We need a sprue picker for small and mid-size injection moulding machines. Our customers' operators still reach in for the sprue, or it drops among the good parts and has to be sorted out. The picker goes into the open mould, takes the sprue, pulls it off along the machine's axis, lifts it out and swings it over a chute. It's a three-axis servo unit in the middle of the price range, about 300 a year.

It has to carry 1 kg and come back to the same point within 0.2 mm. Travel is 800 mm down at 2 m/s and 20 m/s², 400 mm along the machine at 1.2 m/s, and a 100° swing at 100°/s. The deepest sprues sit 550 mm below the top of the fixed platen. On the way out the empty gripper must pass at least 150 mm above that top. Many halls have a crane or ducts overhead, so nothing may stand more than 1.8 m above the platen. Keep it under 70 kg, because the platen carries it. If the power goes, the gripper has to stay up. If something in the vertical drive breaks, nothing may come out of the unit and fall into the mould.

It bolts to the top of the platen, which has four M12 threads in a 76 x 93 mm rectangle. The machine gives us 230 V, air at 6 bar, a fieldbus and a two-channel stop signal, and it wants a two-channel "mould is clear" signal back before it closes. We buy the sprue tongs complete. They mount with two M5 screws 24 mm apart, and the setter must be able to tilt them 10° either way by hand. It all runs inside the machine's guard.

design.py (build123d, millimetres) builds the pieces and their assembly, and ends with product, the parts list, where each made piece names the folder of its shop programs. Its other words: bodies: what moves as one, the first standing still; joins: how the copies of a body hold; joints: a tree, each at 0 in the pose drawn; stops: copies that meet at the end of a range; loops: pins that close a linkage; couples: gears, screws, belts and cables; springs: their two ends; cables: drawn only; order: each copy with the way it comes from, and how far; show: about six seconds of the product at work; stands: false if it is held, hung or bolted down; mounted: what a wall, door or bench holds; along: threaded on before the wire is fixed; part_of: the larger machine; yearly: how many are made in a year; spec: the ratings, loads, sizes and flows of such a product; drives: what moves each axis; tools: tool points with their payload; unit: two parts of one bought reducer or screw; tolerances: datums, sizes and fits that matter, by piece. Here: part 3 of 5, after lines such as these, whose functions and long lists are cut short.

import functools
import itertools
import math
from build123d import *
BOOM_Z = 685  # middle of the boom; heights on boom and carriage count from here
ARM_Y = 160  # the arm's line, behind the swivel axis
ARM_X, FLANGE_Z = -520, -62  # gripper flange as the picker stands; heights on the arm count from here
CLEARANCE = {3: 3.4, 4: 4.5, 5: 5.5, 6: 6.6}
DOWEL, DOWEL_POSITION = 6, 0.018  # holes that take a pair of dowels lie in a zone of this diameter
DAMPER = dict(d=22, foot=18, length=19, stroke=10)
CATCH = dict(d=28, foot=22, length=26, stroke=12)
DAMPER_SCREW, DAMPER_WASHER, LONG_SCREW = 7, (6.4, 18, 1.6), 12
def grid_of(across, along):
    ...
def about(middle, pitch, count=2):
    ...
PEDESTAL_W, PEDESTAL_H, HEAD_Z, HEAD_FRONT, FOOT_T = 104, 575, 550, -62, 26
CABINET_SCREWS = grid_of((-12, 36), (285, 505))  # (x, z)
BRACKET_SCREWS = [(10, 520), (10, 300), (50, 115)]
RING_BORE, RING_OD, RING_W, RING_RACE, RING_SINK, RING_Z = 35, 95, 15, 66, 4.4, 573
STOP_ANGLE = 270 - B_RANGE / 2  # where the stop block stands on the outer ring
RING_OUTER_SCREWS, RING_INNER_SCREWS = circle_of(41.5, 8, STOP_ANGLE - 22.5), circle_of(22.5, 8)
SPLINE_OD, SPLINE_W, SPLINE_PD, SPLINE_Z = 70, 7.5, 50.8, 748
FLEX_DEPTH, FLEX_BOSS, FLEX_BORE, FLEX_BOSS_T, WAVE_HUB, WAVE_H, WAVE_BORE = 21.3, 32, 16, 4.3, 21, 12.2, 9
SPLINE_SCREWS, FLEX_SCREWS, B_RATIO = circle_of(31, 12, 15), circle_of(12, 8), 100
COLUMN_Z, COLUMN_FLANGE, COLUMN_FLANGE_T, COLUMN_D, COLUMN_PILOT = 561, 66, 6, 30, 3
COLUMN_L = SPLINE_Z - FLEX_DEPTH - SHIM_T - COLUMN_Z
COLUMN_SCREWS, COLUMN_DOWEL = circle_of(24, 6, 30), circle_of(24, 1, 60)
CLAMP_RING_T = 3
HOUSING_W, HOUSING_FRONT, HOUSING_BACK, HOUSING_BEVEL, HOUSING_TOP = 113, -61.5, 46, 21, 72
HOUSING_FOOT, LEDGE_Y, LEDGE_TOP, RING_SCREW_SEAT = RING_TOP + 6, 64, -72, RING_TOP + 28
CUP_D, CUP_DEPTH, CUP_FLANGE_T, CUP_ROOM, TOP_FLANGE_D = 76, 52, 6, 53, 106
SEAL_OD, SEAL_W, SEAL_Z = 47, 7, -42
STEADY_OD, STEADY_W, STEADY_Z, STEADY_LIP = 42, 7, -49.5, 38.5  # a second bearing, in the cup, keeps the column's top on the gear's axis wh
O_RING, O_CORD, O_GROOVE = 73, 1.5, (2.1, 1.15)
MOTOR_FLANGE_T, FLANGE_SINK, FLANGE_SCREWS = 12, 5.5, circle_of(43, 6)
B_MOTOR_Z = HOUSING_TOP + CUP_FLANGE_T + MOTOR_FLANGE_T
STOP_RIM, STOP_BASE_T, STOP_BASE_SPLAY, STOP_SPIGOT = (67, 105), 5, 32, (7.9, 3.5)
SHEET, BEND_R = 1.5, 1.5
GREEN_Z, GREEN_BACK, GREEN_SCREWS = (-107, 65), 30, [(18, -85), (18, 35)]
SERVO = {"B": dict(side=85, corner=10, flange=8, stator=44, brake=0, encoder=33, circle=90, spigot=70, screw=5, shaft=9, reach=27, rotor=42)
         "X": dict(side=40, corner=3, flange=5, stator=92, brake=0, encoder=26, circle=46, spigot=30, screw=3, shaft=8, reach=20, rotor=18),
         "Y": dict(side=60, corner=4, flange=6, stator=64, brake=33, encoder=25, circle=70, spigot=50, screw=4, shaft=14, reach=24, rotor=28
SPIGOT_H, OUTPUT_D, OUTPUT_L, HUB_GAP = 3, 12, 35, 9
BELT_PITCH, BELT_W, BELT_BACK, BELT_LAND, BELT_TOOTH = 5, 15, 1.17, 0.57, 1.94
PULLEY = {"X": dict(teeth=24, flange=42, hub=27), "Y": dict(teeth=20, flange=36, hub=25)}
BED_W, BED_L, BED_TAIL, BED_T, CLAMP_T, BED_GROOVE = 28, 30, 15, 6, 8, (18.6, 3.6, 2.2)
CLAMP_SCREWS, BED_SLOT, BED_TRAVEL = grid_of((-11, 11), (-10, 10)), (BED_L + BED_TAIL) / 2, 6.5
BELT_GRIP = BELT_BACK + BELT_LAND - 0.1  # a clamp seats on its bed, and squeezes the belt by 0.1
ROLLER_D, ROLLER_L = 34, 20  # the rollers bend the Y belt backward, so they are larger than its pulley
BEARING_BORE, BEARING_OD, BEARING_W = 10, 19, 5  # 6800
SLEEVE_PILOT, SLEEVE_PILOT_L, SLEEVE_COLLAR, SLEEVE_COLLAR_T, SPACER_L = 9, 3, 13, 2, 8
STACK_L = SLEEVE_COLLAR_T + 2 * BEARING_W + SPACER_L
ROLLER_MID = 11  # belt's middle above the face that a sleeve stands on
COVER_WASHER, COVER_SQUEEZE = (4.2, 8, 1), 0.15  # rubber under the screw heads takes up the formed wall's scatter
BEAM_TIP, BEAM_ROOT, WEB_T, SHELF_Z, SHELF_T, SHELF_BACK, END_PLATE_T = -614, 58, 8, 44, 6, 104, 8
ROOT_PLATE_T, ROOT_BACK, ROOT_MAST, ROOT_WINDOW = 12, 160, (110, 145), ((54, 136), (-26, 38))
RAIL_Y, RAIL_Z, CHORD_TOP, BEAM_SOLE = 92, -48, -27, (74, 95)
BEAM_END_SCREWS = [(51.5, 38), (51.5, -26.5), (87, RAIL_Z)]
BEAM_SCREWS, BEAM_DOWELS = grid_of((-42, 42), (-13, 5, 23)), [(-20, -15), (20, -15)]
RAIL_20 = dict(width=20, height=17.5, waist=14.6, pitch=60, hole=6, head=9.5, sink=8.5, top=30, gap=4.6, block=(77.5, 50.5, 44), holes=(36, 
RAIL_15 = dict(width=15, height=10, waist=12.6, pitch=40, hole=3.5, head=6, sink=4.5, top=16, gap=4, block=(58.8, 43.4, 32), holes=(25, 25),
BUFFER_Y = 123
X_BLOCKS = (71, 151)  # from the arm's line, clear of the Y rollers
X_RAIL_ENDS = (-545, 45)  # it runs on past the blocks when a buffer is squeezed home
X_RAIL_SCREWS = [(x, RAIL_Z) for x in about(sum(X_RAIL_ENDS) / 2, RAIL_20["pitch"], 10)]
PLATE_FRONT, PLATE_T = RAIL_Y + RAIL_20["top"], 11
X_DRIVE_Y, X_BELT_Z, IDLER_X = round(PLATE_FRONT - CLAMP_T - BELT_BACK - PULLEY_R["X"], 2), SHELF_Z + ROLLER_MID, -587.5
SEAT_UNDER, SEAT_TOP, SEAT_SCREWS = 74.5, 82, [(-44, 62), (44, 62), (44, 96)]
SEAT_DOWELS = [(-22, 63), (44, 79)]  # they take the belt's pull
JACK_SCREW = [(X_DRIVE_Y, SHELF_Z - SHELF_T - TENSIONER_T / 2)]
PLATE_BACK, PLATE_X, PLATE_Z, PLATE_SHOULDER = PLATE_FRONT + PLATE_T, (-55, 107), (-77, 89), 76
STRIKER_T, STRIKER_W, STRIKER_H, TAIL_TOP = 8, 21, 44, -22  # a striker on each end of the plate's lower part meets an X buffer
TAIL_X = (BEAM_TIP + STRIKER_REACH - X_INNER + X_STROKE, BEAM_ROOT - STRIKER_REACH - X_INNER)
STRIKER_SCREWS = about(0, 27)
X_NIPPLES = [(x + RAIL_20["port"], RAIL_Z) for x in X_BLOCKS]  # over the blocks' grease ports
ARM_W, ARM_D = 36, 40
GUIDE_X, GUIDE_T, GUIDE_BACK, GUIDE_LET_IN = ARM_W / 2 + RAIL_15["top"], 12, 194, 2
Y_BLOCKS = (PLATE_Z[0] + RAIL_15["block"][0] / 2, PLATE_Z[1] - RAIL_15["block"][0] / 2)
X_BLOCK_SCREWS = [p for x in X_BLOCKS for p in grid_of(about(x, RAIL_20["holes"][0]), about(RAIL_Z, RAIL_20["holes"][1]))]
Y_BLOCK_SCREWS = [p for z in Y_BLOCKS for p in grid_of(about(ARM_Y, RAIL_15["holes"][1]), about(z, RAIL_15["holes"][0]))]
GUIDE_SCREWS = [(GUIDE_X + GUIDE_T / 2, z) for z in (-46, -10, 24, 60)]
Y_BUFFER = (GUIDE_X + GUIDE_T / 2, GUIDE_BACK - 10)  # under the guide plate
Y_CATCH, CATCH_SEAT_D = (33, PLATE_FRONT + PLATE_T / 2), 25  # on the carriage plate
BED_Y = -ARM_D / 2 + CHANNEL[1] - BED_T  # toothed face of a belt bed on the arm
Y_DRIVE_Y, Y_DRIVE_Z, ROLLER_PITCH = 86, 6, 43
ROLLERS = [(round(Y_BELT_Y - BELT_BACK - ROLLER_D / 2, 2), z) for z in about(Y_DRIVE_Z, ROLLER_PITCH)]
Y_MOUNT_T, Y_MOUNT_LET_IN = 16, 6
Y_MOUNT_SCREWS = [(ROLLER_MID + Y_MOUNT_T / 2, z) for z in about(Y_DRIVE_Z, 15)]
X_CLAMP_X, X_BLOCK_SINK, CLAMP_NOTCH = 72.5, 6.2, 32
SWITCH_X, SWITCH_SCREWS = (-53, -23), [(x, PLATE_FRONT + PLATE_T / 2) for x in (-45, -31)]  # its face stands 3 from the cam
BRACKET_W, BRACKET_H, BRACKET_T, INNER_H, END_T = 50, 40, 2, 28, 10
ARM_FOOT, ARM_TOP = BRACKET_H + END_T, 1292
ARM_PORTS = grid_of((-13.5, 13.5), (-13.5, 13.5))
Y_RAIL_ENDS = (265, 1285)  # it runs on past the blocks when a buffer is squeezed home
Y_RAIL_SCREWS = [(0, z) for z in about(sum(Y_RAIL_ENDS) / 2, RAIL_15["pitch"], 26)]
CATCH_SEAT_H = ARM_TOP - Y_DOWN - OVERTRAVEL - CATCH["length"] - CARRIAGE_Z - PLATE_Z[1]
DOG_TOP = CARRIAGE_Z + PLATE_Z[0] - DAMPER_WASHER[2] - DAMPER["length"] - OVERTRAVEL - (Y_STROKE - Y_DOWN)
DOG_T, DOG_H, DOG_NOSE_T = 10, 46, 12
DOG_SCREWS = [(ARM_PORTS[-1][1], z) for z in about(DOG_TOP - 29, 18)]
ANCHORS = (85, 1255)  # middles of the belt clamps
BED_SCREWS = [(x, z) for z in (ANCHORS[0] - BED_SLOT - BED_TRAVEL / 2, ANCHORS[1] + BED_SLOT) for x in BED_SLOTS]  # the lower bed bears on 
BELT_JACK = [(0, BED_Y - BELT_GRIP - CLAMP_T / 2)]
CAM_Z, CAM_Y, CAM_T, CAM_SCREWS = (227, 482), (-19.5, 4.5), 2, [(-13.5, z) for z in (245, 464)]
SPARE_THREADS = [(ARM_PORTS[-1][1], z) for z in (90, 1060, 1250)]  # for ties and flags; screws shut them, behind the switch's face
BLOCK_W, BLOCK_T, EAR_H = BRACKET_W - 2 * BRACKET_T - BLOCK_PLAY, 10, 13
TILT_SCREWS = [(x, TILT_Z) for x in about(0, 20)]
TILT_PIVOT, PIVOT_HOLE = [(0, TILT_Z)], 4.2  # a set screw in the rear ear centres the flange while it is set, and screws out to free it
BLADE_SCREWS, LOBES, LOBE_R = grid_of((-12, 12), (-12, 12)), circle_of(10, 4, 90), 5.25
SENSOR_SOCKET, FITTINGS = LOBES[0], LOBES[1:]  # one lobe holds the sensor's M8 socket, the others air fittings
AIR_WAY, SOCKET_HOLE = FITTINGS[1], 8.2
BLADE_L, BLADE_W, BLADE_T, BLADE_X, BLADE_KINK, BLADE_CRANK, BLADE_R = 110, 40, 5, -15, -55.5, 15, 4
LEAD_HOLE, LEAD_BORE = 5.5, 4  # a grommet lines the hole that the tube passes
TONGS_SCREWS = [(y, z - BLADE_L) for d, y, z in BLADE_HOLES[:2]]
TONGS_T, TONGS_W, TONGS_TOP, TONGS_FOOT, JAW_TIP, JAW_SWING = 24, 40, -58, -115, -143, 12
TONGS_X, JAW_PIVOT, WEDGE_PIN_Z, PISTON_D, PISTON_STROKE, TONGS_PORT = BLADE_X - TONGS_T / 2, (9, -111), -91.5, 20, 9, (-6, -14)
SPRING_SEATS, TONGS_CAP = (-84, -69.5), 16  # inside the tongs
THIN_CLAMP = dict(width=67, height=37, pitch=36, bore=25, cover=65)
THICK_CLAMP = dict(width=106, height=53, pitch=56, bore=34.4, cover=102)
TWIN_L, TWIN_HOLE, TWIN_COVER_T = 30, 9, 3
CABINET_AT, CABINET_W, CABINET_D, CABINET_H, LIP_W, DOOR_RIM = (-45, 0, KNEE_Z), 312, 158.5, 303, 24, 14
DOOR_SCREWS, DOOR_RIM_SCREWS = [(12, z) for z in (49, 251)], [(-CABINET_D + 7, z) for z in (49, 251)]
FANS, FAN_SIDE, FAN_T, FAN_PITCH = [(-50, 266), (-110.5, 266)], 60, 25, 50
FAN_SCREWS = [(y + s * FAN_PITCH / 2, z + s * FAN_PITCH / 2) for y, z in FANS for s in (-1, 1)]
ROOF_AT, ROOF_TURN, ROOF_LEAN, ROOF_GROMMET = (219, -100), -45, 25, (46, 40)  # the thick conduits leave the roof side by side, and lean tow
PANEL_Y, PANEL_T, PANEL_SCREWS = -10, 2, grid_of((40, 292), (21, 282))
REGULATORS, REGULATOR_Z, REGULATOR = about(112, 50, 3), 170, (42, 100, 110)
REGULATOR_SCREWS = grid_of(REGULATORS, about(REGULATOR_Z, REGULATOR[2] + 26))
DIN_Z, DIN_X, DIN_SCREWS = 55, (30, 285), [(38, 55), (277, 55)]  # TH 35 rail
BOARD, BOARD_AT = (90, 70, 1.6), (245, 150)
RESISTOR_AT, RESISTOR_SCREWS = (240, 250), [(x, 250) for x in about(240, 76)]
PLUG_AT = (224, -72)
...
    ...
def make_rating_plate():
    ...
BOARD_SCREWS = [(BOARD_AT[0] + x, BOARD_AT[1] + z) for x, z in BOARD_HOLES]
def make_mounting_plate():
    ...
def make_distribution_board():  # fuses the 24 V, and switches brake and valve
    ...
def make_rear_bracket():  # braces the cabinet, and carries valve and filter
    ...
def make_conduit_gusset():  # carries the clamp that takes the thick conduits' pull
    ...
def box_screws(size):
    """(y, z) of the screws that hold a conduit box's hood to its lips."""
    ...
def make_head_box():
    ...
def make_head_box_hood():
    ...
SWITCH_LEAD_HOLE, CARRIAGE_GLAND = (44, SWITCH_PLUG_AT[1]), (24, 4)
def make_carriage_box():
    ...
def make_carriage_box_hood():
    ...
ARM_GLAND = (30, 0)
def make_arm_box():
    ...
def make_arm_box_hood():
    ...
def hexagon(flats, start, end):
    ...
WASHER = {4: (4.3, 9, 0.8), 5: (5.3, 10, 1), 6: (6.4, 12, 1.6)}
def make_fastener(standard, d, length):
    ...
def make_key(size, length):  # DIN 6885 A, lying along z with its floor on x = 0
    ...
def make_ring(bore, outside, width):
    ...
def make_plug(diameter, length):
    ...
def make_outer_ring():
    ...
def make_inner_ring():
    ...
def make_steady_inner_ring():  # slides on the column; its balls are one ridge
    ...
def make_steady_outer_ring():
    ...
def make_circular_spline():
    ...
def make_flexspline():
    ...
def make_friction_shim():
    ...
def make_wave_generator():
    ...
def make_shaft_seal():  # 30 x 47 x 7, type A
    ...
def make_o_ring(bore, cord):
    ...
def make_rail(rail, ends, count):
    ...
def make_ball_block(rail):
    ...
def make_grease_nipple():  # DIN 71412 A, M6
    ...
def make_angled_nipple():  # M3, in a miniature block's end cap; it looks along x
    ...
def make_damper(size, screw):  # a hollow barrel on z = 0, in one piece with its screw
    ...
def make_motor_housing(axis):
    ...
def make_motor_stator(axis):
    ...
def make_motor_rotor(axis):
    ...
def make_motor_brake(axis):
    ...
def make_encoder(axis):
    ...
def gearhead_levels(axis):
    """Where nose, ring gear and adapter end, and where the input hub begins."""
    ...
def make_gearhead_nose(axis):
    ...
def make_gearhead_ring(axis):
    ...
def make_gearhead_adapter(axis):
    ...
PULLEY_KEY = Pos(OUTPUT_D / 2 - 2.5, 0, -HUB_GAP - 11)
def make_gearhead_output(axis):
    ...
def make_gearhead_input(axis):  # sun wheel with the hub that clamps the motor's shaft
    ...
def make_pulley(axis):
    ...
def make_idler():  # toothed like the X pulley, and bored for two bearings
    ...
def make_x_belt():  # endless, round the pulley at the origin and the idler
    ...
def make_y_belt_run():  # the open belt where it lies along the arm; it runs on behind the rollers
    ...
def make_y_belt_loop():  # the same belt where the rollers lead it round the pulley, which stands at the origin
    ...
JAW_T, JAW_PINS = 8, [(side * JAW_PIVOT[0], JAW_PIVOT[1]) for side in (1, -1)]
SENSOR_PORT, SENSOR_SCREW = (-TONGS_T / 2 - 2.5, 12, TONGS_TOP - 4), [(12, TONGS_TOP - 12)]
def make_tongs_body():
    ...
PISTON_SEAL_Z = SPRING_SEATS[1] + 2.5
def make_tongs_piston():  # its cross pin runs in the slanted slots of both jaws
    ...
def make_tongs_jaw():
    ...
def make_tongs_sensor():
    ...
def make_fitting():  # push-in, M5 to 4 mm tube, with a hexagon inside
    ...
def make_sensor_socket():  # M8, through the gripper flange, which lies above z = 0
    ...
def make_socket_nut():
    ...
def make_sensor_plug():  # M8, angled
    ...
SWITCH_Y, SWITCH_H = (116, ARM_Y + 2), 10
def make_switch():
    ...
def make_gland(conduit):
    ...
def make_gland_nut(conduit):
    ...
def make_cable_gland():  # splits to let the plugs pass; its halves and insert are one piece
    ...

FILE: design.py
def make_head_plugs():  # four leads come in by one row of keyed plugs and go on by the other; the plugs are one piece with their block
    length, width, height, plug = HEAD_PLUGS
    with BuildPart() as plugs:
        prism("z", 0, height, rectangle(about(0, length), about(0, width)), 2)
        boss(spots("+z", height, grid_of(HEAD_PLUG_WAYS.values(), HEAD_PLUG_ROWS)), 12, plug)
        tapped(spots("-z", 0, HEAD_PLUG_SCREWS), 3, 6)
    return plugs.part


def make_lead_plug():  # one lead comes in from above and goes on along x, each by a keyed plug; these are one piece with their block
    length, width, height, plug = LEAD_PLUG
    with BuildPart() as plugs:
        prism("z", 0, height, rectangle(about(0, length), about(0, width)), 2)
        boss(spots("+z", height, [(0, 0)]) + spots("+x", length / 2, [(0, ARM_ENTRY_Z - SHEET)]), 9, plug)
        tapped(spots("-z", 0, LEAD_PLUG_SCREWS), 3, 6)
    return plugs.part


def make_grommet(hole, bore, panel):  # the panel lies below z = 0
    lip = (hole - bore) / 2
    rim, barb, edge = hole + 1.4 * lip, hole + 0.6 * lip, 0.3 * lip
    with BuildPart() as grommet:
        turned([(bore, -panel - lip, edge), (hole - edge, -panel - lip), (barb, -panel), (hole, -panel), (hole, 0), (rim, 0), (rim, lip, edge), (bore, lip, edge)])
    return grommet.part


def make_conduit_grommet():
    with BuildPart() as grommet:
        add(make_grommet(*ROOF_GROMMET, SHEET))
        rod(ROOF_GROMMET[0], -SHEET, 0)
        Cylinder(THICK_CLAMP["bore"] / 2, 2 * ROOF_GROMMET[0], rotation=(0, ROOF_LEAN, 0), mode=CUT)
    return grommet.part


def make_twin_clamp(size):
    height = size["height"]
    with BuildPart() as clamp:
        prism("x", *about(0, TWIN_L), rectangle(about(0, size["width"]), (0, height)), 5)
        drilled(spots("+x", TWIN_L / 2, [(y, height / 2) for y in about(0, size["pitch"])]), size["bore"], TWIN_L)
        drilled(spots("+z", height, [(0, 0)]), TWIN_HOLE, height)
    return clamp.part


def make_twin_cover(size):
    with BuildPart() as cover:
        prism("z", 0, TWIN_COVER_T, rectangle(about(0, TWIN_L), about(0, size["cover"])), 2)
        drilled(spots("+z", TWIN_COVER_T, [(0, 0)]), TWIN_HOLE, TWIN_COVER_T)
    return cover.part


FAN_HOLES = grid_of(about(0, FAN_PITCH), about(0, FAN_PITCH))


def make_fan():
    with BuildPart() as fan:
        for z in (0, FAN_T - 4):
            prism("z", z, z + 4, rectangle(about(0, FAN_SIDE), about(0, FAN_SIDE)), 4)
        rod(FAN_SIDE - 0.4, 0, FAN_T)
        rod(FAN_SIDE - 3, 0, FAN_T, mode=CUT)
        rod(31, 0.5, FAN_T)
        for angle in (0, 120, 240):
            with Locations(Rot(0, 0, angle) * Pos(22, 0, FAN_T - 1.5)):
                Box(14.5, 3.5, 3)
        for k in range(7):
            with Locations(Rot(0, 0, k * 360 / 7) * Pos(20, 0, 11) * Rot(45, 0, 0)):
                Box(13, 20, 1.2)
        drilled(spots("+z", FAN_T, FAN_HOLES), 4, FAN_T)
    return fan.part


def make_regulator():  # its back on z = 0
    width, depth, height = REGULATOR
    with BuildPart() as regulator:
        prism("z", 0, 3, rectangle(about(0, width), about(0, height + 38)), 3)
        prism("y", *about(0, height), rectangle(about(0, width), (2, depth)), 1)
        for z in about(45, 8, 9):  # heat sink
            block((-width / 2, 10 - width / 2), about(0, height), about(z, 5), CUT)
        for z in (14, 40, 75):  # plugs for resistor, motor and encoder
            block((-4, 14), (height / 2, height / 2 + 8), about(z, 20))
        for x in (-10, 10):  # mains plug; 24 V, safe torque off and fieldbus plug
            block(about(x, 14), (-20, 20), (depth, depth + 14))
        drilled(spots("+z", 3, [(0, z - REGULATOR_Z) for x, z in REGULATOR_SCREWS[:2]]), CLEARANCE[4], 3)
    return regulator.part


def make_din_rail():
    side = [(13.5, 0), (13.5, 6.5), (17.5, 6.5), (17.5, 7.5), (12.5, 7.5), (12.5, 1)]
    with BuildPart() as rail:
        prism("x", *DIN_X, side + [(-y, z) for y, z in side[::-1]])
        drilled(spots("+z", 1, [(x, 0) for x, z in DIN_SCREWS]), CLEARANCE[4], 1)
    return rail.part


DIN_UNITS = {"Circuit breaker": (35, 84, 76), "Power supply": (40, 84, 78), "Safety relay": (22.5, 84, 78), "Interlock relay": (22.5, 84, 78),
             "IO coupler": (48, 84, 74), "Terminal row": (44, 60, 50)}  # width, height, depth
DIN_EDGES, END_CLAMP = list(itertools.accumulate((size[0] for size in DIN_UNITS.values()), initial=51)), (9.5, 46, 25)
DIN_AT = {name: edge + size[0] / 2 for (name, size), edge in zip(DIN_UNITS.items(), DIN_EDGES)}
END_CLAMP_NUT = 17  # where its thread begins
END_CLAMPS = [(DIN_EDGES[0] - END_CLAMP[0] / 2, DIN_Z), (DIN_EDGES[-1] + END_CLAMP[0] / 2, DIN_Z)]


def din_body(width, side):
    """Its foot hooks round the rail's lips."""
    prism("x", *about(0, width), [(15, 4), *side, *[(-y, z) for y, z in side[::-1]], (-15, 4), (-15, 6.5), (-17.5, 6.5), (-17.5, 7.5), (17.5, 7.5), (17.5, 6.5), (15, 6.5)])


def din_terminals(name):
    """From the left, the lower and the upper one in turn; the breaker has one pair for each pole."""
    width, height, depth = DIN_UNITS[name]
    pitch = width / 2 if name == "Circuit breaker" else 7
    return [(x, y, depth - 14) for x, y in grid_of(about(0, pitch, int(width // pitch)), about(0, height - 10))]


def make_din_unit(name):
    width, height, depth = DIN_UNITS[name]
    half = height / 2
    with BuildPart() as unit:
        din_body(width, [(half, 4), (half, depth - 14), (half - 10, depth - 14), (half - 10, depth)])
        drilled([Pos(p) for p in din_terminals(name)], 7 if name == "Circuit breaker" else 5, 3)
    return unit.part


def make_end_clamp():
    width, height, depth = END_CLAMP
    with BuildPart() as clamp:
        din_body(width, [(height / 2, 4), (height / 2, depth - 8), (8, depth)])
        rod(3, 0, depth, mode=CUT)
        rod(CLEARANCE[3], END_CLAMP_NUT, depth, mode=CUT)
    return clamp.part


def make_resistor():
    with BuildPart() as resistor:
        prism("z", 0, 2, rectangle(about(0, 88), about(0, 30)), 2)
        prism("x", *about(0, 62), rectangle(about(0, 30), (1, 16)), 1)
        drilled(spots("+z", 2, [(x - RESISTOR_AT[0], 0) for x, z in RESISTOR_SCREWS]), CLEARANCE[4], 2)
    return resistor.part


PLUG_H, PLUG_BOSS_Z, WELD_FLANGE = 82, -27, 0.8
PLUG_HOLES = [(x - PLUG_AT[0], y - PLUG_AT[1]) for x, y in PLUG_SCREWS]


def make_plug_housing():  # hangs below z = 0
    with BuildPart() as housing:
        prism("z", -10, 0, rectangle(about(0, 44), about(0, 82)), 4)
        prism("z", -PLUG_H, 0, rectangle(about(0, 43), about(0, 62)), 5)
        prism("z", -PLUG_H, 8 - PLUG_H, rectangle(about(0, 47), about(0, 70)), 5)
        boss(spots("-y", -28, [(0, PLUG_BOSS_Z)]), 38, 14)
        prism("z", -PLUG_H, 0, rectangle(about(0, 33), about(0, 50)), 3, CUT)
        drilled(spots("+z", 0, PLUG_HOLES), 4, 10)
    return housing.part


def make_plug_insert():
    with BuildPart() as insert:
        prism("z", 2 - PLUG_H, 34 - PLUG_H, rectangle(about(0, 33), about(0, 50)), 3)
        drilled(spots("-z", 2 - PLUG_H, grid_of(about(0, 9, 3), about(0, 9, 5))), 3, 10)
    return insert.part


def make_plug_cap():  # shuts the side entry
    with BuildPart() as cap:
        rod(28, 0, 2)
        hexagon(22, 2, 6)
    return cap.part


def make_plug_lever():
    z = -PLUG_H
    with BuildPart() as lever:
        prism("x", *about(0, 51), [(34, z + 7), (34, z - 3), (-30, z - 8), (-52, z - 12), (-54, z - 6), (-44, z - 3), (-44, z + 5), (-54, z + 8), (-52, z + 14), (-34, z + 14), (-26, z + 7)], 1.5)
        block(about(0, 47), (-50, 40), (z - 20, z + 20), CUT)
    return lever.part


def make_valve():  # 3/2, G1/8, with both coils in one head, plug and fittings; it lies on z = 0
    with BuildPart() as valve:
        prism("x", -27, 34, rectangle(about(0, 27), (0, 18)), 1)
        prism("z", 0.2, 17.8, rectangle((34, 60), (-13.5, 38)), 1)
        boss(spots("+y", 13.5, [(0, 9)]) + spots("-y", -13.5, [(x, 9) for x in (-8, 8)]), 12, 14)
        drilled(spots("+z", 18, VALVE_HOLES), CLEARANCE[3], 18)
    return valve.part


def make_filter_regulator():  # with knob, gauge and bowl; its back on z = 0
    with BuildPart() as unit:
        prism("z", 0, 4, rectangle(about(0, 62), about(0, 20)), 2)
        block(about(0, 18), about(0, 20), (3, 8))
        prism("z", 8, 38, rectangle(about(0, 18), about(0, 36)), 2)
        boss(spots("+y", 18, [(0, 23)]), 24, 26)
        boss(spots("-y", -18, [(0, 23)]), 28, 50)
        boss(spots("+z", 38, [(0, 0)]), 26, 12)
        boss(spots("+x", 9, [(0, 28)]) + spots("-x", -9, [(0, 28)]), 12, 12)
        drilled(spots("+z", 4, FILTER_HOLES), CLEARANCE[4], 4)
    return unit.part


def make_weld_stud():  # ISO 13918 PT, M5 x 10
    with BuildPart() as stud:
        turned([(0, 0), (6.5, 0), (6.5, WELD_FLANGE), (5, WELD_FLANGE), (5, 10, 0.5), (0, 10)])
    return stud.part


def make_earth_lug():
    with BuildPart() as lug:
        rod(10, 0, 1)
        block((-14, 0), about(0, 5), (0, 1))
        block((-20, -10), about(0, 5), (0, 5))
        rod(5.3, 0, 1, mode=CUT)
    return lug.part


# ---------------------------------------------------------------- places
FRAME = Pos(0, 0, -FLANGE_Z - JAW_TIP)  # the platen lies so far above the tips of the tongs
BOOM, CARRIAGE, ARM, CABINET = (FRAME * Pos(*at) for at in ((0, 0, BOOM_Z), (ARM_X, 0, BOOM_Z), (ARM_X, ARM_Y, FLANGE_Z), CABINET_AT))
TONGS = ARM * Pos(TONGS_X, 0, 0)
PANEL = CABINET * Plane.XZ.offset(PANEL_T - PANEL_Y).location
REAR = FRAME * Plane((0, REAR_Y, 0), WAYS["-x"], WAYS["+y"]).location
HEAD_BOX_PLACE, CARRIAGE_BOX_PLACE = BOOM * Pos(*HEAD_BOX_AT), CARRIAGE * Pos(*CARRIAGE_BOX_AT)
ARM_BOX_PLACE = ARM * Pos(0, ARM_D / 2, ARM_BOX_Z) * Rot(0, 0, 90)
STOP_BLOCK = FRAME * Pos(0, 0, RING_Z + RING_W) * Rot(0, 0, STOP_ANGLE)
PLUG = CABINET * Pos(*PLUG_AT, 0)


def frame(link, origin, x_way, z_way):
    return link * Plane(origin, WAYS[x_way], WAYS[z_way]).location


def on(link, way, level, points):
    return [link * p for p in spots(way, level, points)]


GEARS = {"X": BOOM * Pos(0, X_DRIVE_Y, SEAT_TOP), "Y": frame(CARRIAGE, (ROLLER_MID + Y_MOUNT_T, Y_DRIVE_Y, Y_DRIVE_Z), "+z", "+x")}
MOTORS = {"B": BOOM * Pos(0, 0, B_MOTOR_Z), "X": GEARS["X"] * Pos(0, 0, gearhead_levels("X")[2]), "Y": GEARS["Y"] * Pos(0, 0, gearhead_levels("Y")[2]) * Rot(0, 0, -90)}
PULLEYS = [GEARS[axis] * Pos(0, 0, -HUB_GAP) * Rot(180, 0, 0) for axis in "XY"]
SLEEVES = on(BOOM, "+z", SHELF_Z, [(IDLER_X, X_DRIVE_Y)]) + on(CARRIAGE, "-x", ROLLER_MID, ROLLERS)
BEARINGS = [sleeve * Pos(0, 0, z) for sleeve in SLEEVES for z in (SLEEVE_COLLAR_T, STACK_L - BEARING_W)]
BEDS = [frame(CARRIAGE, (X_CLAMP_X, PLATE_FRONT - CLAMP_T - BELT_GRIP, X_BELT_Z), "+z", "+y"), frame(ARM, (0, BED_Y, ANCHORS[0]), "-x", "-y"), frame(ARM, (0, BED_Y, ANCHORS[1]), "+x", "-y")]
X_RAIL = frame(BOOM, (sum(X_RAIL_ENDS) / 2, RAIL_Y, RAIL_Z), "+x", "+y")
Y_RAIL = frame(ARM, (ARM_W / 2, 0, sum(Y_RAIL_ENDS) / 2), "+z", "+x")
THICK_GLANDS = on(BOOM, "+z", HEAD_BOX_AT[2] + HEAD_BOX[2], [(HEAD_BOX_AT[0] + HEAD_BOX[0] / 2, y) for y in HEAD_GLANDS[:2]])
THIN_GLANDS = (on(BOOM, "+z", HEAD_BOX_AT[2] + HEAD_BOX[2], [(HEAD_BOX_AT[0] + HEAD_BOX[0] / 2, y) for y in HEAD_GLANDS[2:]])
               + on(CARRIAGE_BOX_PLACE, "+z", CARRIAGE_BOX[2], [CARRIAGE_GLAND]) + on(ARM_BOX_PLACE, "+z", ARM_BOX[2], [ARM_GLAND]))
UNDER_SHEET = Pos(0, 0, -SHEET) * Rot(180, 0, 0)
GROMMETS = on(CABINET, "+y", 0, [BACK_GROMMET]) + on(BOOM, "-x", HEAD_BOX_AT[0], HEAD_GROMMETS)
CABLE_GLAND = frame(CARRIAGE_BOX_PLACE, (*CARRIAGE_GLAND, 0), "-x", "-z")
HEAD_PLUGS_PLACE = HEAD_BOX_PLACE * Pos(*HEAD_PLUGS_AT, SHEET)
LEAD_PLUGS = [CARRIAGE_BOX_PLACE * Pos(*SWITCH_PLUG_AT, SHEET), ARM_BOX_PLACE * Pos(*SENSOR_PLUG_AT, SHEET) * Rot(0, 0, 180)]
SOCKET_PLACE = ARM * Pos(*SENSOR_SOCKET, 0)
SENSOR_PLUG = SOCKET_PLACE * Rot(0, 0, 135)
THIN_CLAMP_PLACE = BOOM * Pos(*THIN_CLAMP_AT) * Rot(0, 90 - THIN_CLAMP_LEAN, 0)
ROOF = FRAME * ROOF_TOP
ROOF_GROMMETS = [ROOF * Pos(p) for p in ROOF_ENTRIES]
THICK_CLAMP_PLACE = frame(ROOF * Rot(0, ROOF_LEAN, 0), (-THICK_CLAMP["height"] / 2, 0, GUSSET_BOLT), "-z", "+x")
VALVE, FILTER = (REAR * Pos(-x, z) for x, z in (VALVE_AT, FILTER_AT))
STRIKERS = [frame(CARRIAGE, (x, PLATE_FRONT + PLATE_T / 2, RAIL_Z), *ways) for x, ways in zip(TAIL_X, (("+z", "-x"), ("-z", "+x")))]
X_BUFFERS = on(BOOM, "+x", BEAM_TIP, [(BUFFER_Y, RAIL_Z)]) + on(BOOM, "-x", BEAM_ROOT, [(BUFFER_Y, RAIL_Z)])
Y_BUFFER_SEAT, CATCH_SEAT = on(CARRIAGE, "-z", PLATE_Z[0], [Y_BUFFER])[0], CARRIAGE * Pos(*Y_CATCH, PLATE_Z[1])
Y_BLOCK_PLACES = [frame(CARRIAGE, (ARM_W / 2, ARM_Y, z), way, "+x") for z, way in zip(Y_BLOCKS, ("+z", "-z"))]  # their nipples face each other

Y_NIPPLES = [frame(CARRIAGE, (ARM_W / 2 + RAIL_15["nipple"], ARM_Y, z + side * RAIL_15["block"][0] / 2), "+y", way) for z, side, way in zip(Y_BLOCKS, (1, -1), ("+z", "-z"))]
FITTING_PLACES = on(ARM, "-z", 0, FITTINGS) + on(ARM, "+z", BLOCK_T, [AIR_WAY]) + on(TONGS, "+z", TONGS_TOP, [TONGS_PORT])
DOOR_EARTH = frame(CABINET, (DOOR_STUD[0], -CABINET_D, DOOR_STUD[1]), "-x", "+y")
TILT_SEATS = on(ARM, "+y", BRACKET_W / 2, TILT_SCREWS) + on(ARM, "-y", -BRACKET_W / 2, TILT_SCREWS)
FLEX_TOP = SPLINE_Z - FLEX_DEPTH + FLEX_BOSS_T
CAP, BUTTON, SUNK = "ISO4762", "ISO7380", "ISO10642"

# Screws on boom, carriage, arm and gripper go in with medium threadlocker; the four tilt screws and both jack screws go in dry.
# The boom cover's screws go in dry too and lock by a polyamide patch, since threadlocker cracks ABS.
FASTENERS = {  # name: standard, diameter, length, body, places
    "Column screw": (CAP, 5, 16, "frame", on(FRAME, "+z", COLUMN_Z + COLUMN_FLANGE_T, COLUMN_SCREWS)),
    "Column dowel": ("ISO2338", DOWEL, 14, "frame", on(FRAME, "+z", COLUMN_Z - 8, COLUMN_DOWEL)),
    "Outer ring screw": (CAP, 4, 20, "frame", on(FRAME, "+z", RING_Z + RING_W - RING_SINK, RING_OUTER_SCREWS[2:])),
    "Swivel stop screw": (SUNK, 4, 30, "frame", on(STOP_BLOCK, "+z", STOP_BASE_T, STOP_BLOCK_HOLES)),
    "Flexspline screw": (CAP, 3, 14, "frame", on(FRAME, "+z", FLEX_TOP + CLAMP_RING_T, FLEX_SCREWS)),
    "Cabinet screw": (BUTTON, 6, 12, "frame", on(FRAME, "-y", -SHEET, CABINET_SCREWS)),
    "Rear bracket screw": (BUTTON, 6, 12, "frame", on(FRAME, "+x", PEDESTAL_W / 2 + REAR_T, BRACKET_SCREWS)),
    "Roof screw": (BUTTON, 5, 6, "frame", on(CABINET, "+z", CABINET_H + REAR_T, ROOF_SCREWS)),
    "Door screw": (BUTTON, 5, 6, "frame", on(CABINET, "-y", -CABINET_D - SHEET, DOOR_SCREWS) + on(CABINET, "+x", CABINET_W + SHEET, DOOR_RIM_SCREWS)),
    "Clinch nut": ("CLINCH", 5, 0, "frame", on(CABINET, "-z", CABINET_H - SHEET, ROOF_SCREWS) + on(CABINET, "+y", SHEET - CABINET_D, DOOR_SCREWS) + on(CABINET, "-x", CABINET_W - SHEET, DOOR_RIM_SCREWS)),
    "Panel standoff": ("STANDOFF", 4, -PANEL_Y, "frame", on(CABINET, "-y", 0, PANEL_SCREWS)),
    "Panel screw": (BUTTON, 4, 10, "frame", on(PANEL, "+z", 0, PANEL_SCREWS)),
    "Board standoff": ("STANDOFF", 3, 8, "frame", on(PANEL, "+z", -PANEL_T, BOARD_SCREWS)),
    "Board screw": (BUTTON, 3, 6, "frame", on(PANEL, "+z", 8 - PANEL_T + BOARD[2], BOARD_SCREWS)),
    "Unit screw": (BUTTON, 4, 8, "frame", on(PANEL, "+z", 3, REGULATOR_SCREWS) + on(PANEL, "+z", 1, DIN_SCREWS) + on(PANEL, "+z", 2, RESISTOR_SCREWS)),
    "Unit nut": ("CLINCH", 4, 0, "frame", on(PANEL, "-z", -PANEL_T, REGULATOR_SCREWS + DIN_SCREWS + RESISTOR_SCREWS)),
    "End clamp screw": (CAP, 3, 25, "frame", on(PANEL, "+z", 26, END_CLAMPS)),
    "Fan screw": (BUTTON, 4, 6, "frame", on(CABINET, "-x", 0, FAN_SCREWS)),
    "Plug screw": (CAP, 4, 10, "frame", on(CABINET, "+z", SHEET, PLUG_SCREWS)),
    "Earth stud": ("STUD", 5, 10, "frame", on(CABINET, "+z", 0, [EARTH_STUD])),
    "Earth nut": ("ISO4032", 5, 0, "frame", on(CABINET, "+z", SHEET + 1, [EARTH_STUD])),
    "Door earth nut": ("ISO4032", 5, 0, "frame", [DOOR_EARTH * Pos(0, 0, WELD_FLANGE + 1)]),
    "Valve nut": ("CLINCH", 3, 0, "frame", on(VALVE, "-z", -REAR_T, VALVE_HOLES)),
    "Filter nut": ("CLINCH", 4, 0, "frame", on(FILTER, "-z", -REAR_T, FILTER_HOLES)),
    "Valve screw": (CAP, 3, 22, "frame", on(VALVE, "+z", 18, VALVE_HOLES)),
    "Filter screw": (BUTTON, 4, 8, "frame", on(FILTER, "+z", 4, FILTER_HOLES)),
    "Roof clamp screw": (CAP, 8, 70, "frame", [THICK_CLAMP_PLACE * Pos(0, 0, THICK_CLAMP["height"] + TWIN_COVER_T)]),
    "Roof clamp nut": ("ISO4032", 8, 0, "frame", on(THICK_CLAMP_PLACE, "-z", -REAR_T, [(0, 0)])),
    "Inner ring screw": (CAP, 4, 40, "boom", on(BOOM, "+z", RING_SCREW_SEAT, RING_INNER_SCREWS)),
    "Spline screw": (CAP, 3, 14, "boom", on(FRAME, "+z", SPLINE_Z + SPLINE_W, SPLINE_SCREWS)),
    "Flange screw": (CAP, 5, 25, "boom", on(BOOM, "+z", B_MOTOR_Z - FLANGE_SINK, FLANGE_SCREWS)),
    "B motor screw": (CAP, 5, 16, "boom", on(MOTORS["B"], "+z", SERVO["B"]["flange"], motor_screws("B"))),
    "Wave generator screw": (CAP, 4, 8, "B rotor", on(FRAME, "-z", SPLINE_Z - 1, [(0, 0)])),
    "Swivel cover screw": (BUTTON, 4, 8, "boom", on(BOOM, "+x", HOUSING_W / 2 + SHEET, GREEN_SCREWS) + on(BOOM, "-x", -HOUSING_W / 2 - SHEET, GREEN_SCREWS)),
    "Beam dowel": ("ISO2338", DOWEL, 16, "boom", on(BOOM, "+y", HOUSING_BACK - 8.5, BEAM_DOWELS)),
    "Beam screw": (SUNK, 6, 20, "boom", on(BOOM, "+y", BEAM_WEB, BEAM_SCREWS)),
    "X rail screw": (CAP, 5, 20, "boom", on(BOOM, "+y", RAIL_Y + RAIL_20["height"] - RAIL_20["sink"], X_RAIL_SCREWS)),
    "Tip plate screw": (BUTTON, 5, 20, "boom", on(BOOM, "-x", BEAM_TIP - END_PLATE_T, BEAM_END_SCREWS)),
    "Idler jack screw": (CAP, 5, 20, "boom", on(BOOM, "-x", BEAM_TIP - END_PLATE_T, JACK_SCREW)),
    "Idler jack nut": ("ISO4035", 5, 0, "boom", on(BOOM, "+x", BEAM_TIP, JACK_SCREW)),
    "Idler washer": ("ISO7089", 6, 0, "boom", [SLEEVES[0] * Pos(0, 0, STACK_L)]),
    "Idler screw": (BUTTON, 6, 35, "boom", [SLEEVES[0] * Pos(0, 0, STACK_L + WASHER[6][2])]),
    "Root plate screw": (CAP, 5, 20, "boom", on(BOOM, "+x", BEAM_ROOT + ROOT_PLATE_T - 5, BEAM_END_SCREWS)),
    "Seat dowel": ("ISO2338", DOWEL, 2 * SHELF_T, "boom", on(BOOM, "+z", SHELF_Z - SHELF_T, SEAT_DOWELS)),
    "Seat screw": (CAP, 4, 35, "boom", on(BOOM, "+z", SEAT_TOP - 9, SEAT_SCREWS)),
    "X gearhead screw": (SUNK, 4, 16, "boom", on(GEARS["X"], "-z", SEAT_UNDER - SEAT_TOP, gearhead_screws("X"))),
    "X motor screw": (CAP, 3, 12, "boom", on(MOTORS["X"], "+z", SERVO["X"]["flange"], motor_screws("X"))),
    "X set screw": ("ISO4026", 5, 5, "X pulley", on(PULLEYS[0], "+x", OUTPUT_D / 2 + 6.5, [(0, 4)])),
    "Boom cover screw": (BUTTON, 4, 8, "boom", [BOOM * p * Pos(0, 0, COVER_WASHER[2] - COVER_SQUEEZE) for p in COVER_SCREWS]),
    "Head box screw": (BUTTON, 5, 10, "boom", on(BOOM, "+x", HEAD_BOX_AT[0] + SHEET, HEAD_BOX_SCREWS)),
    "Head plug screw": (BUTTON, 3, 6, "boom", on(HEAD_PLUGS_PLACE, "-z", -SHEET, HEAD_PLUG_SCREWS)),
    "Twin clamp screw": (CAP, 8, 55, "boom", [THIN_CLAMP_PLACE * Pos(0, 0, THIN_CLAMP["height"] + TWIN_COVER_T)]),
    "Twin clamp nut": ("ISO4032", 8, 0, "boom", on(THIN_CLAMP_PLACE, "-z", -TWIN_COVER_T, [(0, 0)])),
    "Head hood nut": ("CLINCH", 3, 0, "boom", on(HEAD_BOX_PLACE, "-x", HEAD_BOX[0] - 2 * SHEET, box_screws(HEAD_BOX))),
    "Head hood screw": (BUTTON, 3, 5, "boom", on(HEAD_BOX_PLACE, "+x", HEAD_BOX[0], box_screws(HEAD_BOX))),
    "X block screw": (CAP, 5, 10, "carriage", on(CARRIAGE, "+y", PLATE_BACK - X_BLOCK_SINK, X_BLOCK_SCREWS)),
    "X clamp screw": (CAP, 3, 20, "carriage", on(CARRIAGE, "+y", PLATE_BACK - 5, X_CLAMP_SCREWS)),
    "Drive mount screw": (SUNK, 5, 16, "carriage", on(CARRIAGE, "+y", PLATE_BACK, Y_MOUNT_SCREWS)),
    "Guide screw": (CAP, 5, 12, "carriage", on(CARRIAGE, "-y", PLATE_FRONT + 5.2, GUIDE_SCREWS)),
    "Y block screw": (CAP, 3, 12, "carriage", on(CARRIAGE, "+x", GUIDE_X + GUIDE_T - 3.2, Y_BLOCK_SCREWS)),
    "Y gearhead screw": (CAP, 5, 16, "carriage", on(GEARS["Y"], "-z", 8 - Y_MOUNT_T, gearhead_screws("Y"))),
    "Y motor screw": (CAP, 4, 14, "carriage", on(MOTORS["Y"], "+z", SERVO["Y"]["flange"], motor_screws("Y"))),
    "Y set screw": ("ISO4026", 5, 5, "Y pulley", on(PULLEYS[1], "+x", OUTPUT_D / 2 + 6.5, [(0, 4)])),
    "Roller washer": ("ISO7089", 6, 0, "carriage", [p * Pos(0, 0, STACK_L) for p in SLEEVES[1:]]),
    "Roller screw": (BUTTON, 6, 35, "carriage", [p * Pos(0, 0, STACK_L + WASHER[6][2]) for p in SLEEVES[1:]]),
    "Striker screw": (CAP, 4, 12, "carriage", [p for striker in STRIKERS for p in on(striker, "+z", STRIKER_T - 4.2, [(x, 0) for x in STRIKER_SCREWS])]),
    "Switch plug screw": (BUTTON, 3, 6, "carriage", on(LEAD_PLUGS[0], "-z", -SHEET, LEAD_PLUG_SCREWS)),
    "Switch screw": (CAP, 3, 16, "carriage", on(CARRIAGE, "+z", PLATE_Z[1] + SWITCH_H, SWITCH_SCREWS)),
    "Carriage box screw": (BUTTON, 5, 10, "carriage", on(CARRIAGE, "+x", CARRIAGE_BOX_AT[0] + SHEET, CARRIAGE_BOX_SCREWS)),
    "Carriage hood nut": ("CLINCH", 3, 0, "carriage", on(CARRIAGE_BOX_PLACE, "-x", CARRIAGE_BOX[0] - 2 * SHEET, box_screws(CARRIAGE_BOX))),
    "Carriage hood screw": (BUTTON, 3, 5, "carriage", on(CARRIAGE_BOX_PLACE, "+x", CARRIAGE_BOX[0], box_screws(CARRIAGE_BOX))),
    "Y rail screw": (CAP, 3, 10, "arm", on(ARM, "+x", ARM_W / 2 + RAIL_15["height"] - RAIL_15["sink"], Y_RAIL_SCREWS)),
    "Dog screw": (CAP, 5, 20, "arm", on(ARM, "+x", ARM_W / 2 + DOG_T, DOG_SCREWS)),
    "Bed screw": (BUTTON, 4, 12, "arm", on(ARM, "-y", BED_Y, BED_SCREWS)),
    "Y clamp screw": (BUTTON, 3, 14, "arm", [p for bed in BEDS[1:] for p in on(bed, "+z", BELT_GRIP + CLAMP_T, CLAMP_SCREWS)]),
    "Belt jack screw": (BUTTON, 4, 35, "arm", on(ARM, "+z", ARM_TOP + END_T - 4.4, BELT_JACK)),
    "Belt jack nut": ("ISO4032", 4, 0, "arm", on(ARM, "-z", ARM_TOP, BELT_JACK)),
    "Top plate screw": (CAP, 4, 16, "arm", on(ARM, "+z", ARM_TOP + END_T - 4.4, ARM_PORTS)),
    "Tilt bracket screw": (CAP, 4, 25, "arm", on(ARM, "-z", BRACKET_H - 2 * BRACKET_T, ARM_PORTS)),
    "Cam screw": (BUTTON, 3, 6, "arm", on(ARM, "-x", -ARM_W / 2 - CAM_T, CAM_SCREWS)),
    "Blanking screw": (BUTTON, 3, 5, "arm", on(ARM, "-x", -ARM_W / 2, SPARE_THREADS)),
    "Arm box screw": (BUTTON, 4, 6, "arm", on(ARM, "+y", ARM_D / 2 + SHEET, ARM_BOX_SCREWS)),
    "Arm hood nut": ("CLINCH", 3, 0, "arm", on(ARM_BOX_PLACE, "-x", ARM_BOX[0] - 2 * SHEET, box_screws(ARM_BOX))),
    "Arm hood screw": (BUTTON, 3, 5, "arm", on(ARM_BOX_PLACE, "+x", ARM_BOX[0], box_screws(ARM_BOX))),
    "Sensor plug screw": (BUTTON, 3, 6, "arm", on(LEAD_PLUGS[1], "-z", -SHEET, LEAD_PLUG_SCREWS)),
    "Tilt pivot screw": ("ISO4026", 4, 6, "gripper", on(ARM, "+y", BRACKET_W / 2, TILT_PIVOT)),
    "Tilt washer": ("ISO7089", 5, 0, "gripper", TILT_SEATS),
    "Tilt screw": (BUTTON, 5, 8, "gripper", [p * Pos(0, 0, WASHER[5][2]) for p in TILT_SEATS]),
    "Blade screw": (BUTTON, 5, 12, "gripper", on(ARM, "-z", -BLADE_T, BLADE_SCREWS)),
    "Tongs screw": (BUTTON, 5, 10, "gripper", on(ARM, "+x", BLADE_X + BLADE_T, TONGS_SCREWS)),
    "Sensor screw": (BUTTON, 3, 8, "gripper", on(TONGS, "-x", SENSOR_PORT[0] - 2.5, SENSOR_SCREW)),
}


def placed(places, piece):
    return [place * piece for place in places]


def fasteners(name):
    standard, d, length, _, places = FASTENERS[name]
    return placed(places, make_fastener(standard, d, length))


if __name__ == "__main__":
    assembly = Compound(children=[
        FRAME * make_pedestal(),  # Pedestal-1
        FRAME * Pos(0, 0, COLUMN_Z) * make_torque_column(),  # Torque column-1
        STOP_BLOCK * make_swivel_stop_block(),  # Swivel stop block-1
        *placed([STOP_BLOCK * p for p in STOP_SEATS], make_damper(DAMPER, DAMPER_SCREW)),  # Swivel stop
        FRAME * Pos(0, 0, RING_Z) * make_outer_ring(),  # Swivel bearing outer ring-1
        FRAME * Pos(0, 0, RING_Z) * make_inner_ring(),  # Swivel bearing inner ring-1
        BOOM * make_swivel_housing(),  # Swivel housing-1
        BOOM * Pos(0, 0, HOUSING_TOP) * make_reducer_cup(),  # Reducer cup-1
        BOOM * Pos(0, 0, HOUSING_TOP + SEAL_Z) * make_shaft_seal(),  # Shaft seal-1
        BOOM * Pos(0, 0, HOUSING_TOP + STEADY_Z) * make_steady_inner_ring(),  # Steady bearing inner ring-1
        BOOM * Pos(0, 0, HOUSING_TOP + STEADY_Z) * make_steady_outer_ring(),  # Steady bearing outer ring-1
        BOOM * Pos(0, 0, HOUSING_TOP + CUP_FLANGE_T - O_GROOVE[1] / 2) * make_o_ring(O_RING, O_CORD),  # Flange O-ring-1
        FRAME * Pos(0, 0, SPLINE_Z) * make_circular_spline(),  # Circular spline-1
        FRAME * Pos(0, 0, SPLINE_Z) * make_flexspline(),  # Flexspline-1
        FRAME * Pos(0, 0, COLUMN_Z + COLUMN_L) * make_friction_shim(),  # Friction shim-1
        FRAME * Pos(0, 0, SPLINE_Z) * make_wave_generator(),  # Wave generator-1
        FRAME * Pos(0, 0, FLEX_TOP) * make_clamp_ring(),  # Clamp ring-1
        FRAME * Pos(WAVE_BORE / 2 - 1.8, 0, SPLINE_Z + WAVE_H / 2) * make_key(3, 10),  # Wave generator key-1
        FRAME * Pos(0, 0, SPLINE_Z - 1) * make_ring(4.3, 12, 1),  # Wave generator washer-1
        BOOM * Pos(0, 0, HOUSING_TOP + CUP_FLANGE_T) * make_motor_flange(),  # Motor flange-1
        MOTORS["B"] * make_motor_housing("B"),  # B motor housing-1
        MOTORS["B"] * make_motor_stator("B"),  # B stator-1
        MOTORS["B"] * make_motor_rotor("B"),  # B rotor-1
        MOTORS["B"] * make_encoder("B"),  # B encoder-1
        BOOM * make_swivel_cover(),  # Swivel cover-1
        BOOM * make_boom_beam(),  # Boom beam-1
        BOOM * make_boom_cover(),  # Boom cover-1
        *placed([BOOM * p for p in COVER_SCREWS], make_ring(*COVER_WASHER)),  # Cover washer
        BOOM * Pos(BEAM_TIP, 0, 0) * make_tip_plate(),  # Tip plate-1
        BOOM * Pos(BEAM_ROOT, 0, 0) * make_root_plate(),  # Root plate-1
        BOOM * make_drive_seat(),  # Drive seat-1
        *placed(X_BUFFERS, make_damper(DAMPER, DAMPER_SCREW)),  # X buffer
        X_RAIL * make_rail(RAIL_20, X_RAIL_ENDS, len(X_RAIL_SCREWS)),  # X rail-1
        *placed([frame(CARRIAGE, (x, RAIL_Y, RAIL_Z), "+x", "+y") for x in X_BLOCKS], make_ball_block(RAIL_20)),  # X ball block
        GEARS["X"] * make_gearhead_nose("X"),  # X gearhead nose-1
        GEARS["X"] * make_gearhead_ring("X"),  # X ring gear-1
        GEARS["X"] * make_gearhead_adapter("X"),  # X gearhead adapter-1
        GEARS["X"] * make_gearhead_output("X"),  # X planet carrier-1
        GEARS["X"] * make_gearhead_input("X"),  # X sun wheel-1
        MOTORS["X"] * make_motor_housing("X"),  # X motor housing-1
        MOTORS["X"] * make_motor_stator("X"),  # X stator-1
        MOTORS["X"] * make_motor_rotor("X"),  # X rotor-1
        MOTORS["X"] * make_encoder("X"),  # X encoder-1
        PULLEYS[0] * make_pulley("X"),  # Pulley-1
        PULLEYS[1] * make_pulley("Y"),  # Small pulley-1
        *placed([GEARS[axis] * PULLEY_KEY for axis in "XY"], make_key(4, 20)),  # Pulley key
        BOOM * Pos(0, X_DRIVE_Y, X_BELT_Z) * make_x_belt(),  # X belt-1
        BOOM * Pos(IDLER_X, X_DRIVE_Y, SHELF_Z - SHELF_T) * make_tensioner(),  # Tensioner-1
        SLEEVES[0] * make_idler_sleeve(),  # Idler sleeve-1
        *placed(SLEEVES[1:], make_roller_sleeve()),  # Roller sleeve
        *placed(BEARINGS, make_ring(BEARING_BORE, 12.9, BEARING_W)),  # Bearing inner ring
        *placed(BEARINGS, make_ring(12.9, BEARING_OD, BEARING_W)),  # Bearing outer ring
        *placed([p * Pos(0, 0, SLEEVE_COLLAR_T + BEARING_W) for p in SLEEVES], make_bearing_spacer()),  # Bearing spacer
        SLEEVES[0] * Pos(0, 0, ROLLER_MID - ROLLER_L / 2) * Rot(0, 0, 180 / PULLEY["X"]["teeth"]) * make_idler(),  # Idler-1
        *placed([p * Pos(0, 0, ROLLER_MID - ROLLER_L / 2) for p in SLEEVES[1:]], make_roller()),  # Roller
        *placed(BEDS, make_belt_bed()),  # Belt bed
        *placed([p * Pos(0, 0, BELT_GRIP) for p in BEDS], make_belt_clamp()),  # Belt clamp
        CARRIAGE * make_carriage_plate(),  # Carriage plate-1
        CARRIAGE * make_guide_plate(),  # Guide plate-1
        CARRIAGE * make_drive_mount(),  # Drive mount-1
        *placed(STRIKERS, make_x_striker()),  # X striker
        *placed(on(CARRIAGE, "+y", PLATE_BACK, X_NIPPLES), make_grease_nipple()),  # X grease nipple
        *placed(Y_NIPPLES, make_angled_nipple()),  # Y grease nipple
        Y_BUFFER_SEAT * make_ring(*DAMPER_WASHER),  # Buffer washer-1
        Y_BUFFER_SEAT * Pos(0, 0, DAMPER_WASHER[2]) * make_damper(DAMPER, LONG_SCREW),  # Y buffer-1
        CATCH_SEAT * make_catch_seat(),  # Catch seat-1
        CATCH_SEAT * Pos(0, 0, CATCH_SEAT_H) * make_damper(CATCH, CATCH_SEAT_H + LONG_SCREW),  # Catch buffer-1
        CARRIAGE * Pos(0, 0, PLATE_Z[1]) * make_switch(),  # Clear switch-1
        GEARS["Y"] * make_gearhead_nose("Y"),  # Y gearhead nose-1
        GEARS["Y"] * make_gearhead_ring("Y"),  # Y ring gear-1
        GEARS["Y"] * make_gearhead_adapter("Y"),  # Y gearhead adapter-1
        GEARS["Y"] * make_gearhead_output("Y"),  # Y planet carrier-1
        GEARS["Y"] * make_gearhead_input("Y"),  # Y sun wheel-1
        MOTORS["Y"] * make_motor_housing("Y"),  # Y motor housing-1
        MOTORS["Y"] * make_motor_stator("Y"),  # Y stator-1
        MOTORS["Y"] * make_motor_rotor("Y"),  # Y rotor-1
        MOTORS["Y"] * make_motor_brake("Y"),  # Y brake-1
        MOTORS["Y"] * make_encoder("Y"),  # Y encoder-1
        frame(CARRIAGE, (-BELT_W / 2, Y_DRIVE_Y, Y_DRIVE_Z), "+y", "+x") * make_y_belt_loop(),  # Y belt loop-1
        ARM * make_y_belt_run(),  # Y belt run-1
        Y_RAIL * make_rail(RAIL_15, Y_RAIL_ENDS, len(Y_RAIL_SCREWS)),  # Y rail-1
        *placed(Y_BLOCK_PLACES, make_ball_block(RAIL_15)),  # Y ball block
        ARM * make_arm_profile(),  # Arm profile-1
        ARM * Pos(0, 0, ARM_TOP) * make_top_plate(),  # Top plate-1
        ARM * Pos(0, 0, BRACKET_H) * make_bottom_plate(),  # Bottom plate-1
        ARM * Pos(0, 0, DOG_TOP) * make_stop_dog(),  # Stop dog-1
        ARM * Pos(-ARM_W / 2, 0, 0) * make_switch_cam(),  # Switch cam-1
        ARM * make_outer_bracket(),  # Outer bracket-1
        ARM * make_inner_bracket(),  # Inner bracket-1
        ARM * make_gripper_flange(),  # Gripper flange-1
        ARM * make_blade(),  # Blade-1
        ARM * BLADE_TIES[0] * make_grommet(LEAD_HOLE, LEAD_BORE, BLADE_T),  # Blade grommet-1
        SOCKET_PLACE * make_sensor_socket(),  # Sensor socket-1
        SOCKET_PLACE * Pos(0, 0, BLOCK_T) * make_socket_nut(),  # Socket nut-1
        SENSOR_PLUG * make_sensor_plug(),  # Sensor plug-1
        *placed(FITTING_PLACES, make_fitting()),  # Push-in fitting
        TONGS * make_tongs_body(),  # Tongs body-1
        TONGS * make_tongs_piston(),  # Tongs piston-1
        TONGS * Pos(0, 0, PISTON_SEAL_Z) * make_o_ring(PISTON_D - 3, 1.5),  # Tongs seal-1
        TONGS * Pos(0, 0, SPRING_SEATS[0]) * make_ring(10, 12, SPRING_SEATS[1] - SPRING_SEATS[0]),  # Tongs spring-1
        *placed([TONGS, TONGS * Rot(0, 0, 180)], make_tongs_jaw()),  # Tongs jaw
        *placed(on(TONGS, "+x", -TONGS_T / 2, JAW_PINS), make_plug(4, TONGS_T)),  # Tongs pin
        TONGS * make_tongs_sensor(),  # Sprue sensor-1
        HEAD_BOX_PLACE * make_head_box(),  # Head box-1
        HEAD_BOX_PLACE * make_head_box_hood(),  # Head box hood-1
        CARRIAGE_BOX_PLACE * make_carriage_box(),  # Carriage box-1

        CARRIAGE_BOX_PLACE * make_carriage_box_hood(),  # Carriage box hood-1
        ARM_BOX_PLACE * make_arm_box(),  # Arm box-1
        ARM_BOX_PLACE * make_arm_box_hood(),  # Arm box hood-1
        THIN_CLAMP_PLACE * make_twin_clamp(THIN_CLAMP),  # Twin clamp-1
        *placed([THIN_CLAMP_PLACE * Pos(0, 0, z) for z in (THIN_CLAMP["height"], -TWIN_COVER_T)], make_twin_cover(THIN_CLAMP)),  # Twin clamp cover
        THICK_CLAMP_PLACE * make_twin_clamp(THICK_CLAMP),  # Roof clamp-1
        THICK_CLAMP_PLACE * Pos(0, 0, THICK_CLAMP["height"]) * make_twin_cover(THICK_CLAMP),  # Roof clamp cover-1
        HEAD_PLUGS_PLACE * make_head_plugs(),  # Head plug block-1
        *placed(LEAD_PLUGS, make_lead_plug()),  # Lead plug block
        CABLE_GLAND * make_cable_gland(),  # Cable gland-1
        CABLE_GLAND * UNDER_SHEET * make_gland_nut(GLAND),  # Cable gland nut-1
        *placed(THICK_GLANDS, make_gland(THICK)),  # Thick conduit fitting
        *placed([p * UNDER_SHEET for p in THICK_GLANDS], make_gland_nut(THICK)),  # Thick lock nut
        *placed(THIN_GLANDS, make_gland(THIN)),  # Thin conduit fitting
        *placed([p * UNDER_SHEET for p in THIN_GLANDS], make_gland_nut(THIN)),  # Thin lock nut
        *placed(GROMMETS, make_grommet(*GROMMET, SHEET)),  # Grommet
        REAR * Pos(-REAR_GROMMET[0], REAR_GROMMET[1]) * make_grommet(*GROMMET, REAR_T),  # Bracket grommet-1
        CARRIAGE_BOX_PLACE * Pos(*SWITCH_LEAD_HOLE, CARRIAGE_BOX[2]) * make_grommet(*SMALL_GROMMET, SHEET),  # Switch lead grommet-1
        frame(ARM, (0, ARM_D / 2 + SHEET, ARM_BOX_Z + ARM_ENTRY_Z), "+x", "+y") * make_grommet(*ARM_GROMMET, SHEET + ARM_WALL),  # Arm grommet-1
        CABINET * make_cabinet(),  # Cabinet-1
        CABINET * make_door(),  # Door-1
        CABINET * Pos(0, *RATING_PLATE[:2]) * make_rating_plate(),  # Rating plate-1
        CABINET * make_mounting_plate(),  # Mounting plate-1
        FRAME * make_rear_bracket(),  # Rear bracket-1
        ROOF * make_conduit_gusset(),  # Conduit gusset-1
        *placed(ROOF_GROMMETS, make_conduit_grommet()),  # Conduit grommet
        *placed([frame(CABINET, (SHEET, y, z), "+y", "+x") for y, z in FANS], make_fan()),  # Fan
        *placed([PANEL * Pos(x, REGULATOR_Z) for x in REGULATORS], make_regulator()),  # Servo regulator
        PANEL * Pos(0, DIN_Z) * make_din_rail(),  # DIN rail-1
        PANEL * Pos(DIN_AT["Circuit breaker"], DIN_Z) * make_din_unit("Circuit breaker"),  # Circuit breaker-1
        PANEL * Pos(DIN_AT["Power supply"], DIN_Z) * make_din_unit("Power supply"),  # Power supply-1
        PANEL * Pos(DIN_AT["Safety relay"], DIN_Z) * make_din_unit("Safety relay"),  # Safety relay-1
        PANEL * Pos(DIN_AT["Interlock relay"], DIN_Z) * make_din_unit("Interlock relay"),  # Interlock relay-1
        PANEL * Pos(DIN_AT["IO coupler"], DIN_Z) * make_din_unit("IO coupler"),  # IO coupler-1
        PANEL * Pos(DIN_AT["Terminal row"], DIN_Z) * make_din_unit("Terminal row"),  # Terminal row-1
        *placed(on(PANEL, "+z", 0, END_CLAMPS), make_end_clamp()),  # End clamp
        PANEL * Pos(*RESISTOR_AT) * make_resistor(),  # Braking resistor-1
        PANEL * Pos(*BOARD_AT, 8 - PANEL_T) * make_distribution_board(),  # Distribution board-1
        *placed([CABINET * Pos(*EARTH_STUD, SHEET), DOOR_EARTH * Pos(0, 0, WELD_FLANGE)], make_earth_lug()),  # Earth lug
        DOOR_EARTH * make_weld_stud(),  # Door earth stud-1
        PLUG * make_plug_housing(),  # Connector housing-1
        PLUG * make_plug_insert(),  # Connector insert-1
        frame(PLUG, (0, -42, PLUG_BOSS_Z), "+x", "-y") * make_plug_cap(),  # Connector cap-1
        PLUG * make_plug_lever(),  # Connector lever-1
        VALVE * make_valve(),  # Gripper valve-1
        FILTER * make_filter_regulator(),  # Filter regulator-1
        *fasteners("Column screw"),  # Column screw
        *fasteners("Column dowel"),  # Column dowel
        *fasteners("Outer ring screw"),  # Outer ring screw
        *fasteners("Swivel stop screw"),  # Swivel stop screw
        *fasteners("Flexspline screw"),  # Flexspline screw
        *fasteners("Cabinet screw"),  # Cabinet screw
        *fasteners("Rear bracket screw"),  # Rear bracket screw
        *fasteners("Roof screw"),  # Roof screw
        *fasteners("Door screw"),  # Door screw
        *fasteners("Clinch nut"),  # Clinch nut
        *fasteners("Panel standoff"),  # Panel standoff
        *fasteners("Panel screw"),  # Panel screw
        *fasteners("Board standoff"),  # Board standoff
        *fasteners("Board screw"),  # Board screw
        *fasteners("Unit screw"),  # Unit screw
        *fasteners("Unit nut"),  # Unit nut
        *fasteners("End clamp screw"),  # End clamp screw
        *fasteners("Fan screw"),  # Fan screw
        *fasteners("Plug screw"),  # Plug screw
        *fasteners("Earth stud"),  # Earth stud
        *fasteners("Earth nut"),  # Earth nut
        *fasteners("Door earth nut"),  # Door earth nut
        *fasteners("Valve nut"),  # Valve nut
        *fasteners("Filter nut"),  # Filter nut
        *fasteners("Valve screw"),  # Valve screw
        *fasteners("Filter screw"),  # Filter screw
        *fasteners("Roof clamp screw"),  # Roof clamp screw
        *fasteners("Roof clamp nut"),  # Roof clamp nut
        *fasteners("Inner ring screw"),  # Inner ring screw
        *fasteners("Spline screw"),  # Spline screw
        *fasteners("Flange screw"),  # Flange screw
        *fasteners("B motor screw"),  # B motor screw
        *fasteners("Wave generator screw"),  # Wave generator screw
        *fasteners("Swivel cover screw"),  # Swivel cover screw
        *fasteners("Beam dowel"),  # Beam dowel
        *fasteners("Beam screw"),  # Beam screw
        *fasteners("X rail screw"),  # X rail screw
        *fasteners("Tip plate screw"),  # Tip plate screw
        *fasteners("Idler jack screw"),  # Idler jack screw
        *fasteners("Idler jack nut"),  # Idler jack nut
        *fasteners("Idler washer"),  # Idler washer
        *fasteners("Idler screw"),  # Idler screw
        *fasteners("Root plate screw"),  # Root plate screw
        *fasteners("Seat dowel"),  # Seat dowel
        *fasteners("Seat screw"),  # Seat screw
        *fasteners("X gearhead screw"),  # X gearhead screw
        *fasteners("X motor screw"),  # X motor screw
        *fasteners("X set screw"),  # X set screw
        *fasteners("Boom cover screw"),  # Boom cover screw
        *fasteners("Head box screw"),  # Head box screw
        *fasteners("Head plug screw"),  # Head plug screw
        *fasteners("Twin clamp screw"),  # Twin clamp screw
        *fasteners("Twin clamp nut"),  # Twin clamp nut
        *fasteners("Head hood nut"),  # Head hood nut
        *fasteners("Head hood screw"),  # Head hood screw
        *fasteners("X block screw"),  # X block screw
        *fasteners("X clamp screw"),  # X clamp screw
        *fasteners("Drive mount screw"),  # Drive mount screw
        *fasteners("Guide screw"),  # Guide screw
        *fasteners("Y block screw"),  # Y block screw
        *fasteners("Y gearhead screw"),  # Y gearhead screw
        *fasteners("Y motor screw"),  # Y motor screw
        *fasteners("Y set screw"),  # Y set screw
        *fasteners("Roller washer"),  # Roller washer
        *fasteners("Roller screw"),  # Roller screw
        *fasteners("Striker screw"),  # Striker screw
        *fasteners("Switch plug screw"),  # Switch plug screw
        *fasteners("Switch screw"),  # Switch screw
        *fasteners("Carriage box screw"),  # Carriage box screw
        *fasteners("Carriage hood nut"),  # Carriage hood nut
        *fasteners("Carriage hood screw"),  # Carriage hood screw
        *fasteners("Y rail screw"),  # Y rail screw
        *fasteners("Dog screw"),  # Dog screw
        *fasteners("Bed screw"),  # Bed screw
        *fasteners("Y clamp screw"),  # Y clamp screw
        *fasteners("Belt jack screw"),  # Belt jack screw
        *fasteners("Belt jack nut"),  # Belt jack nut
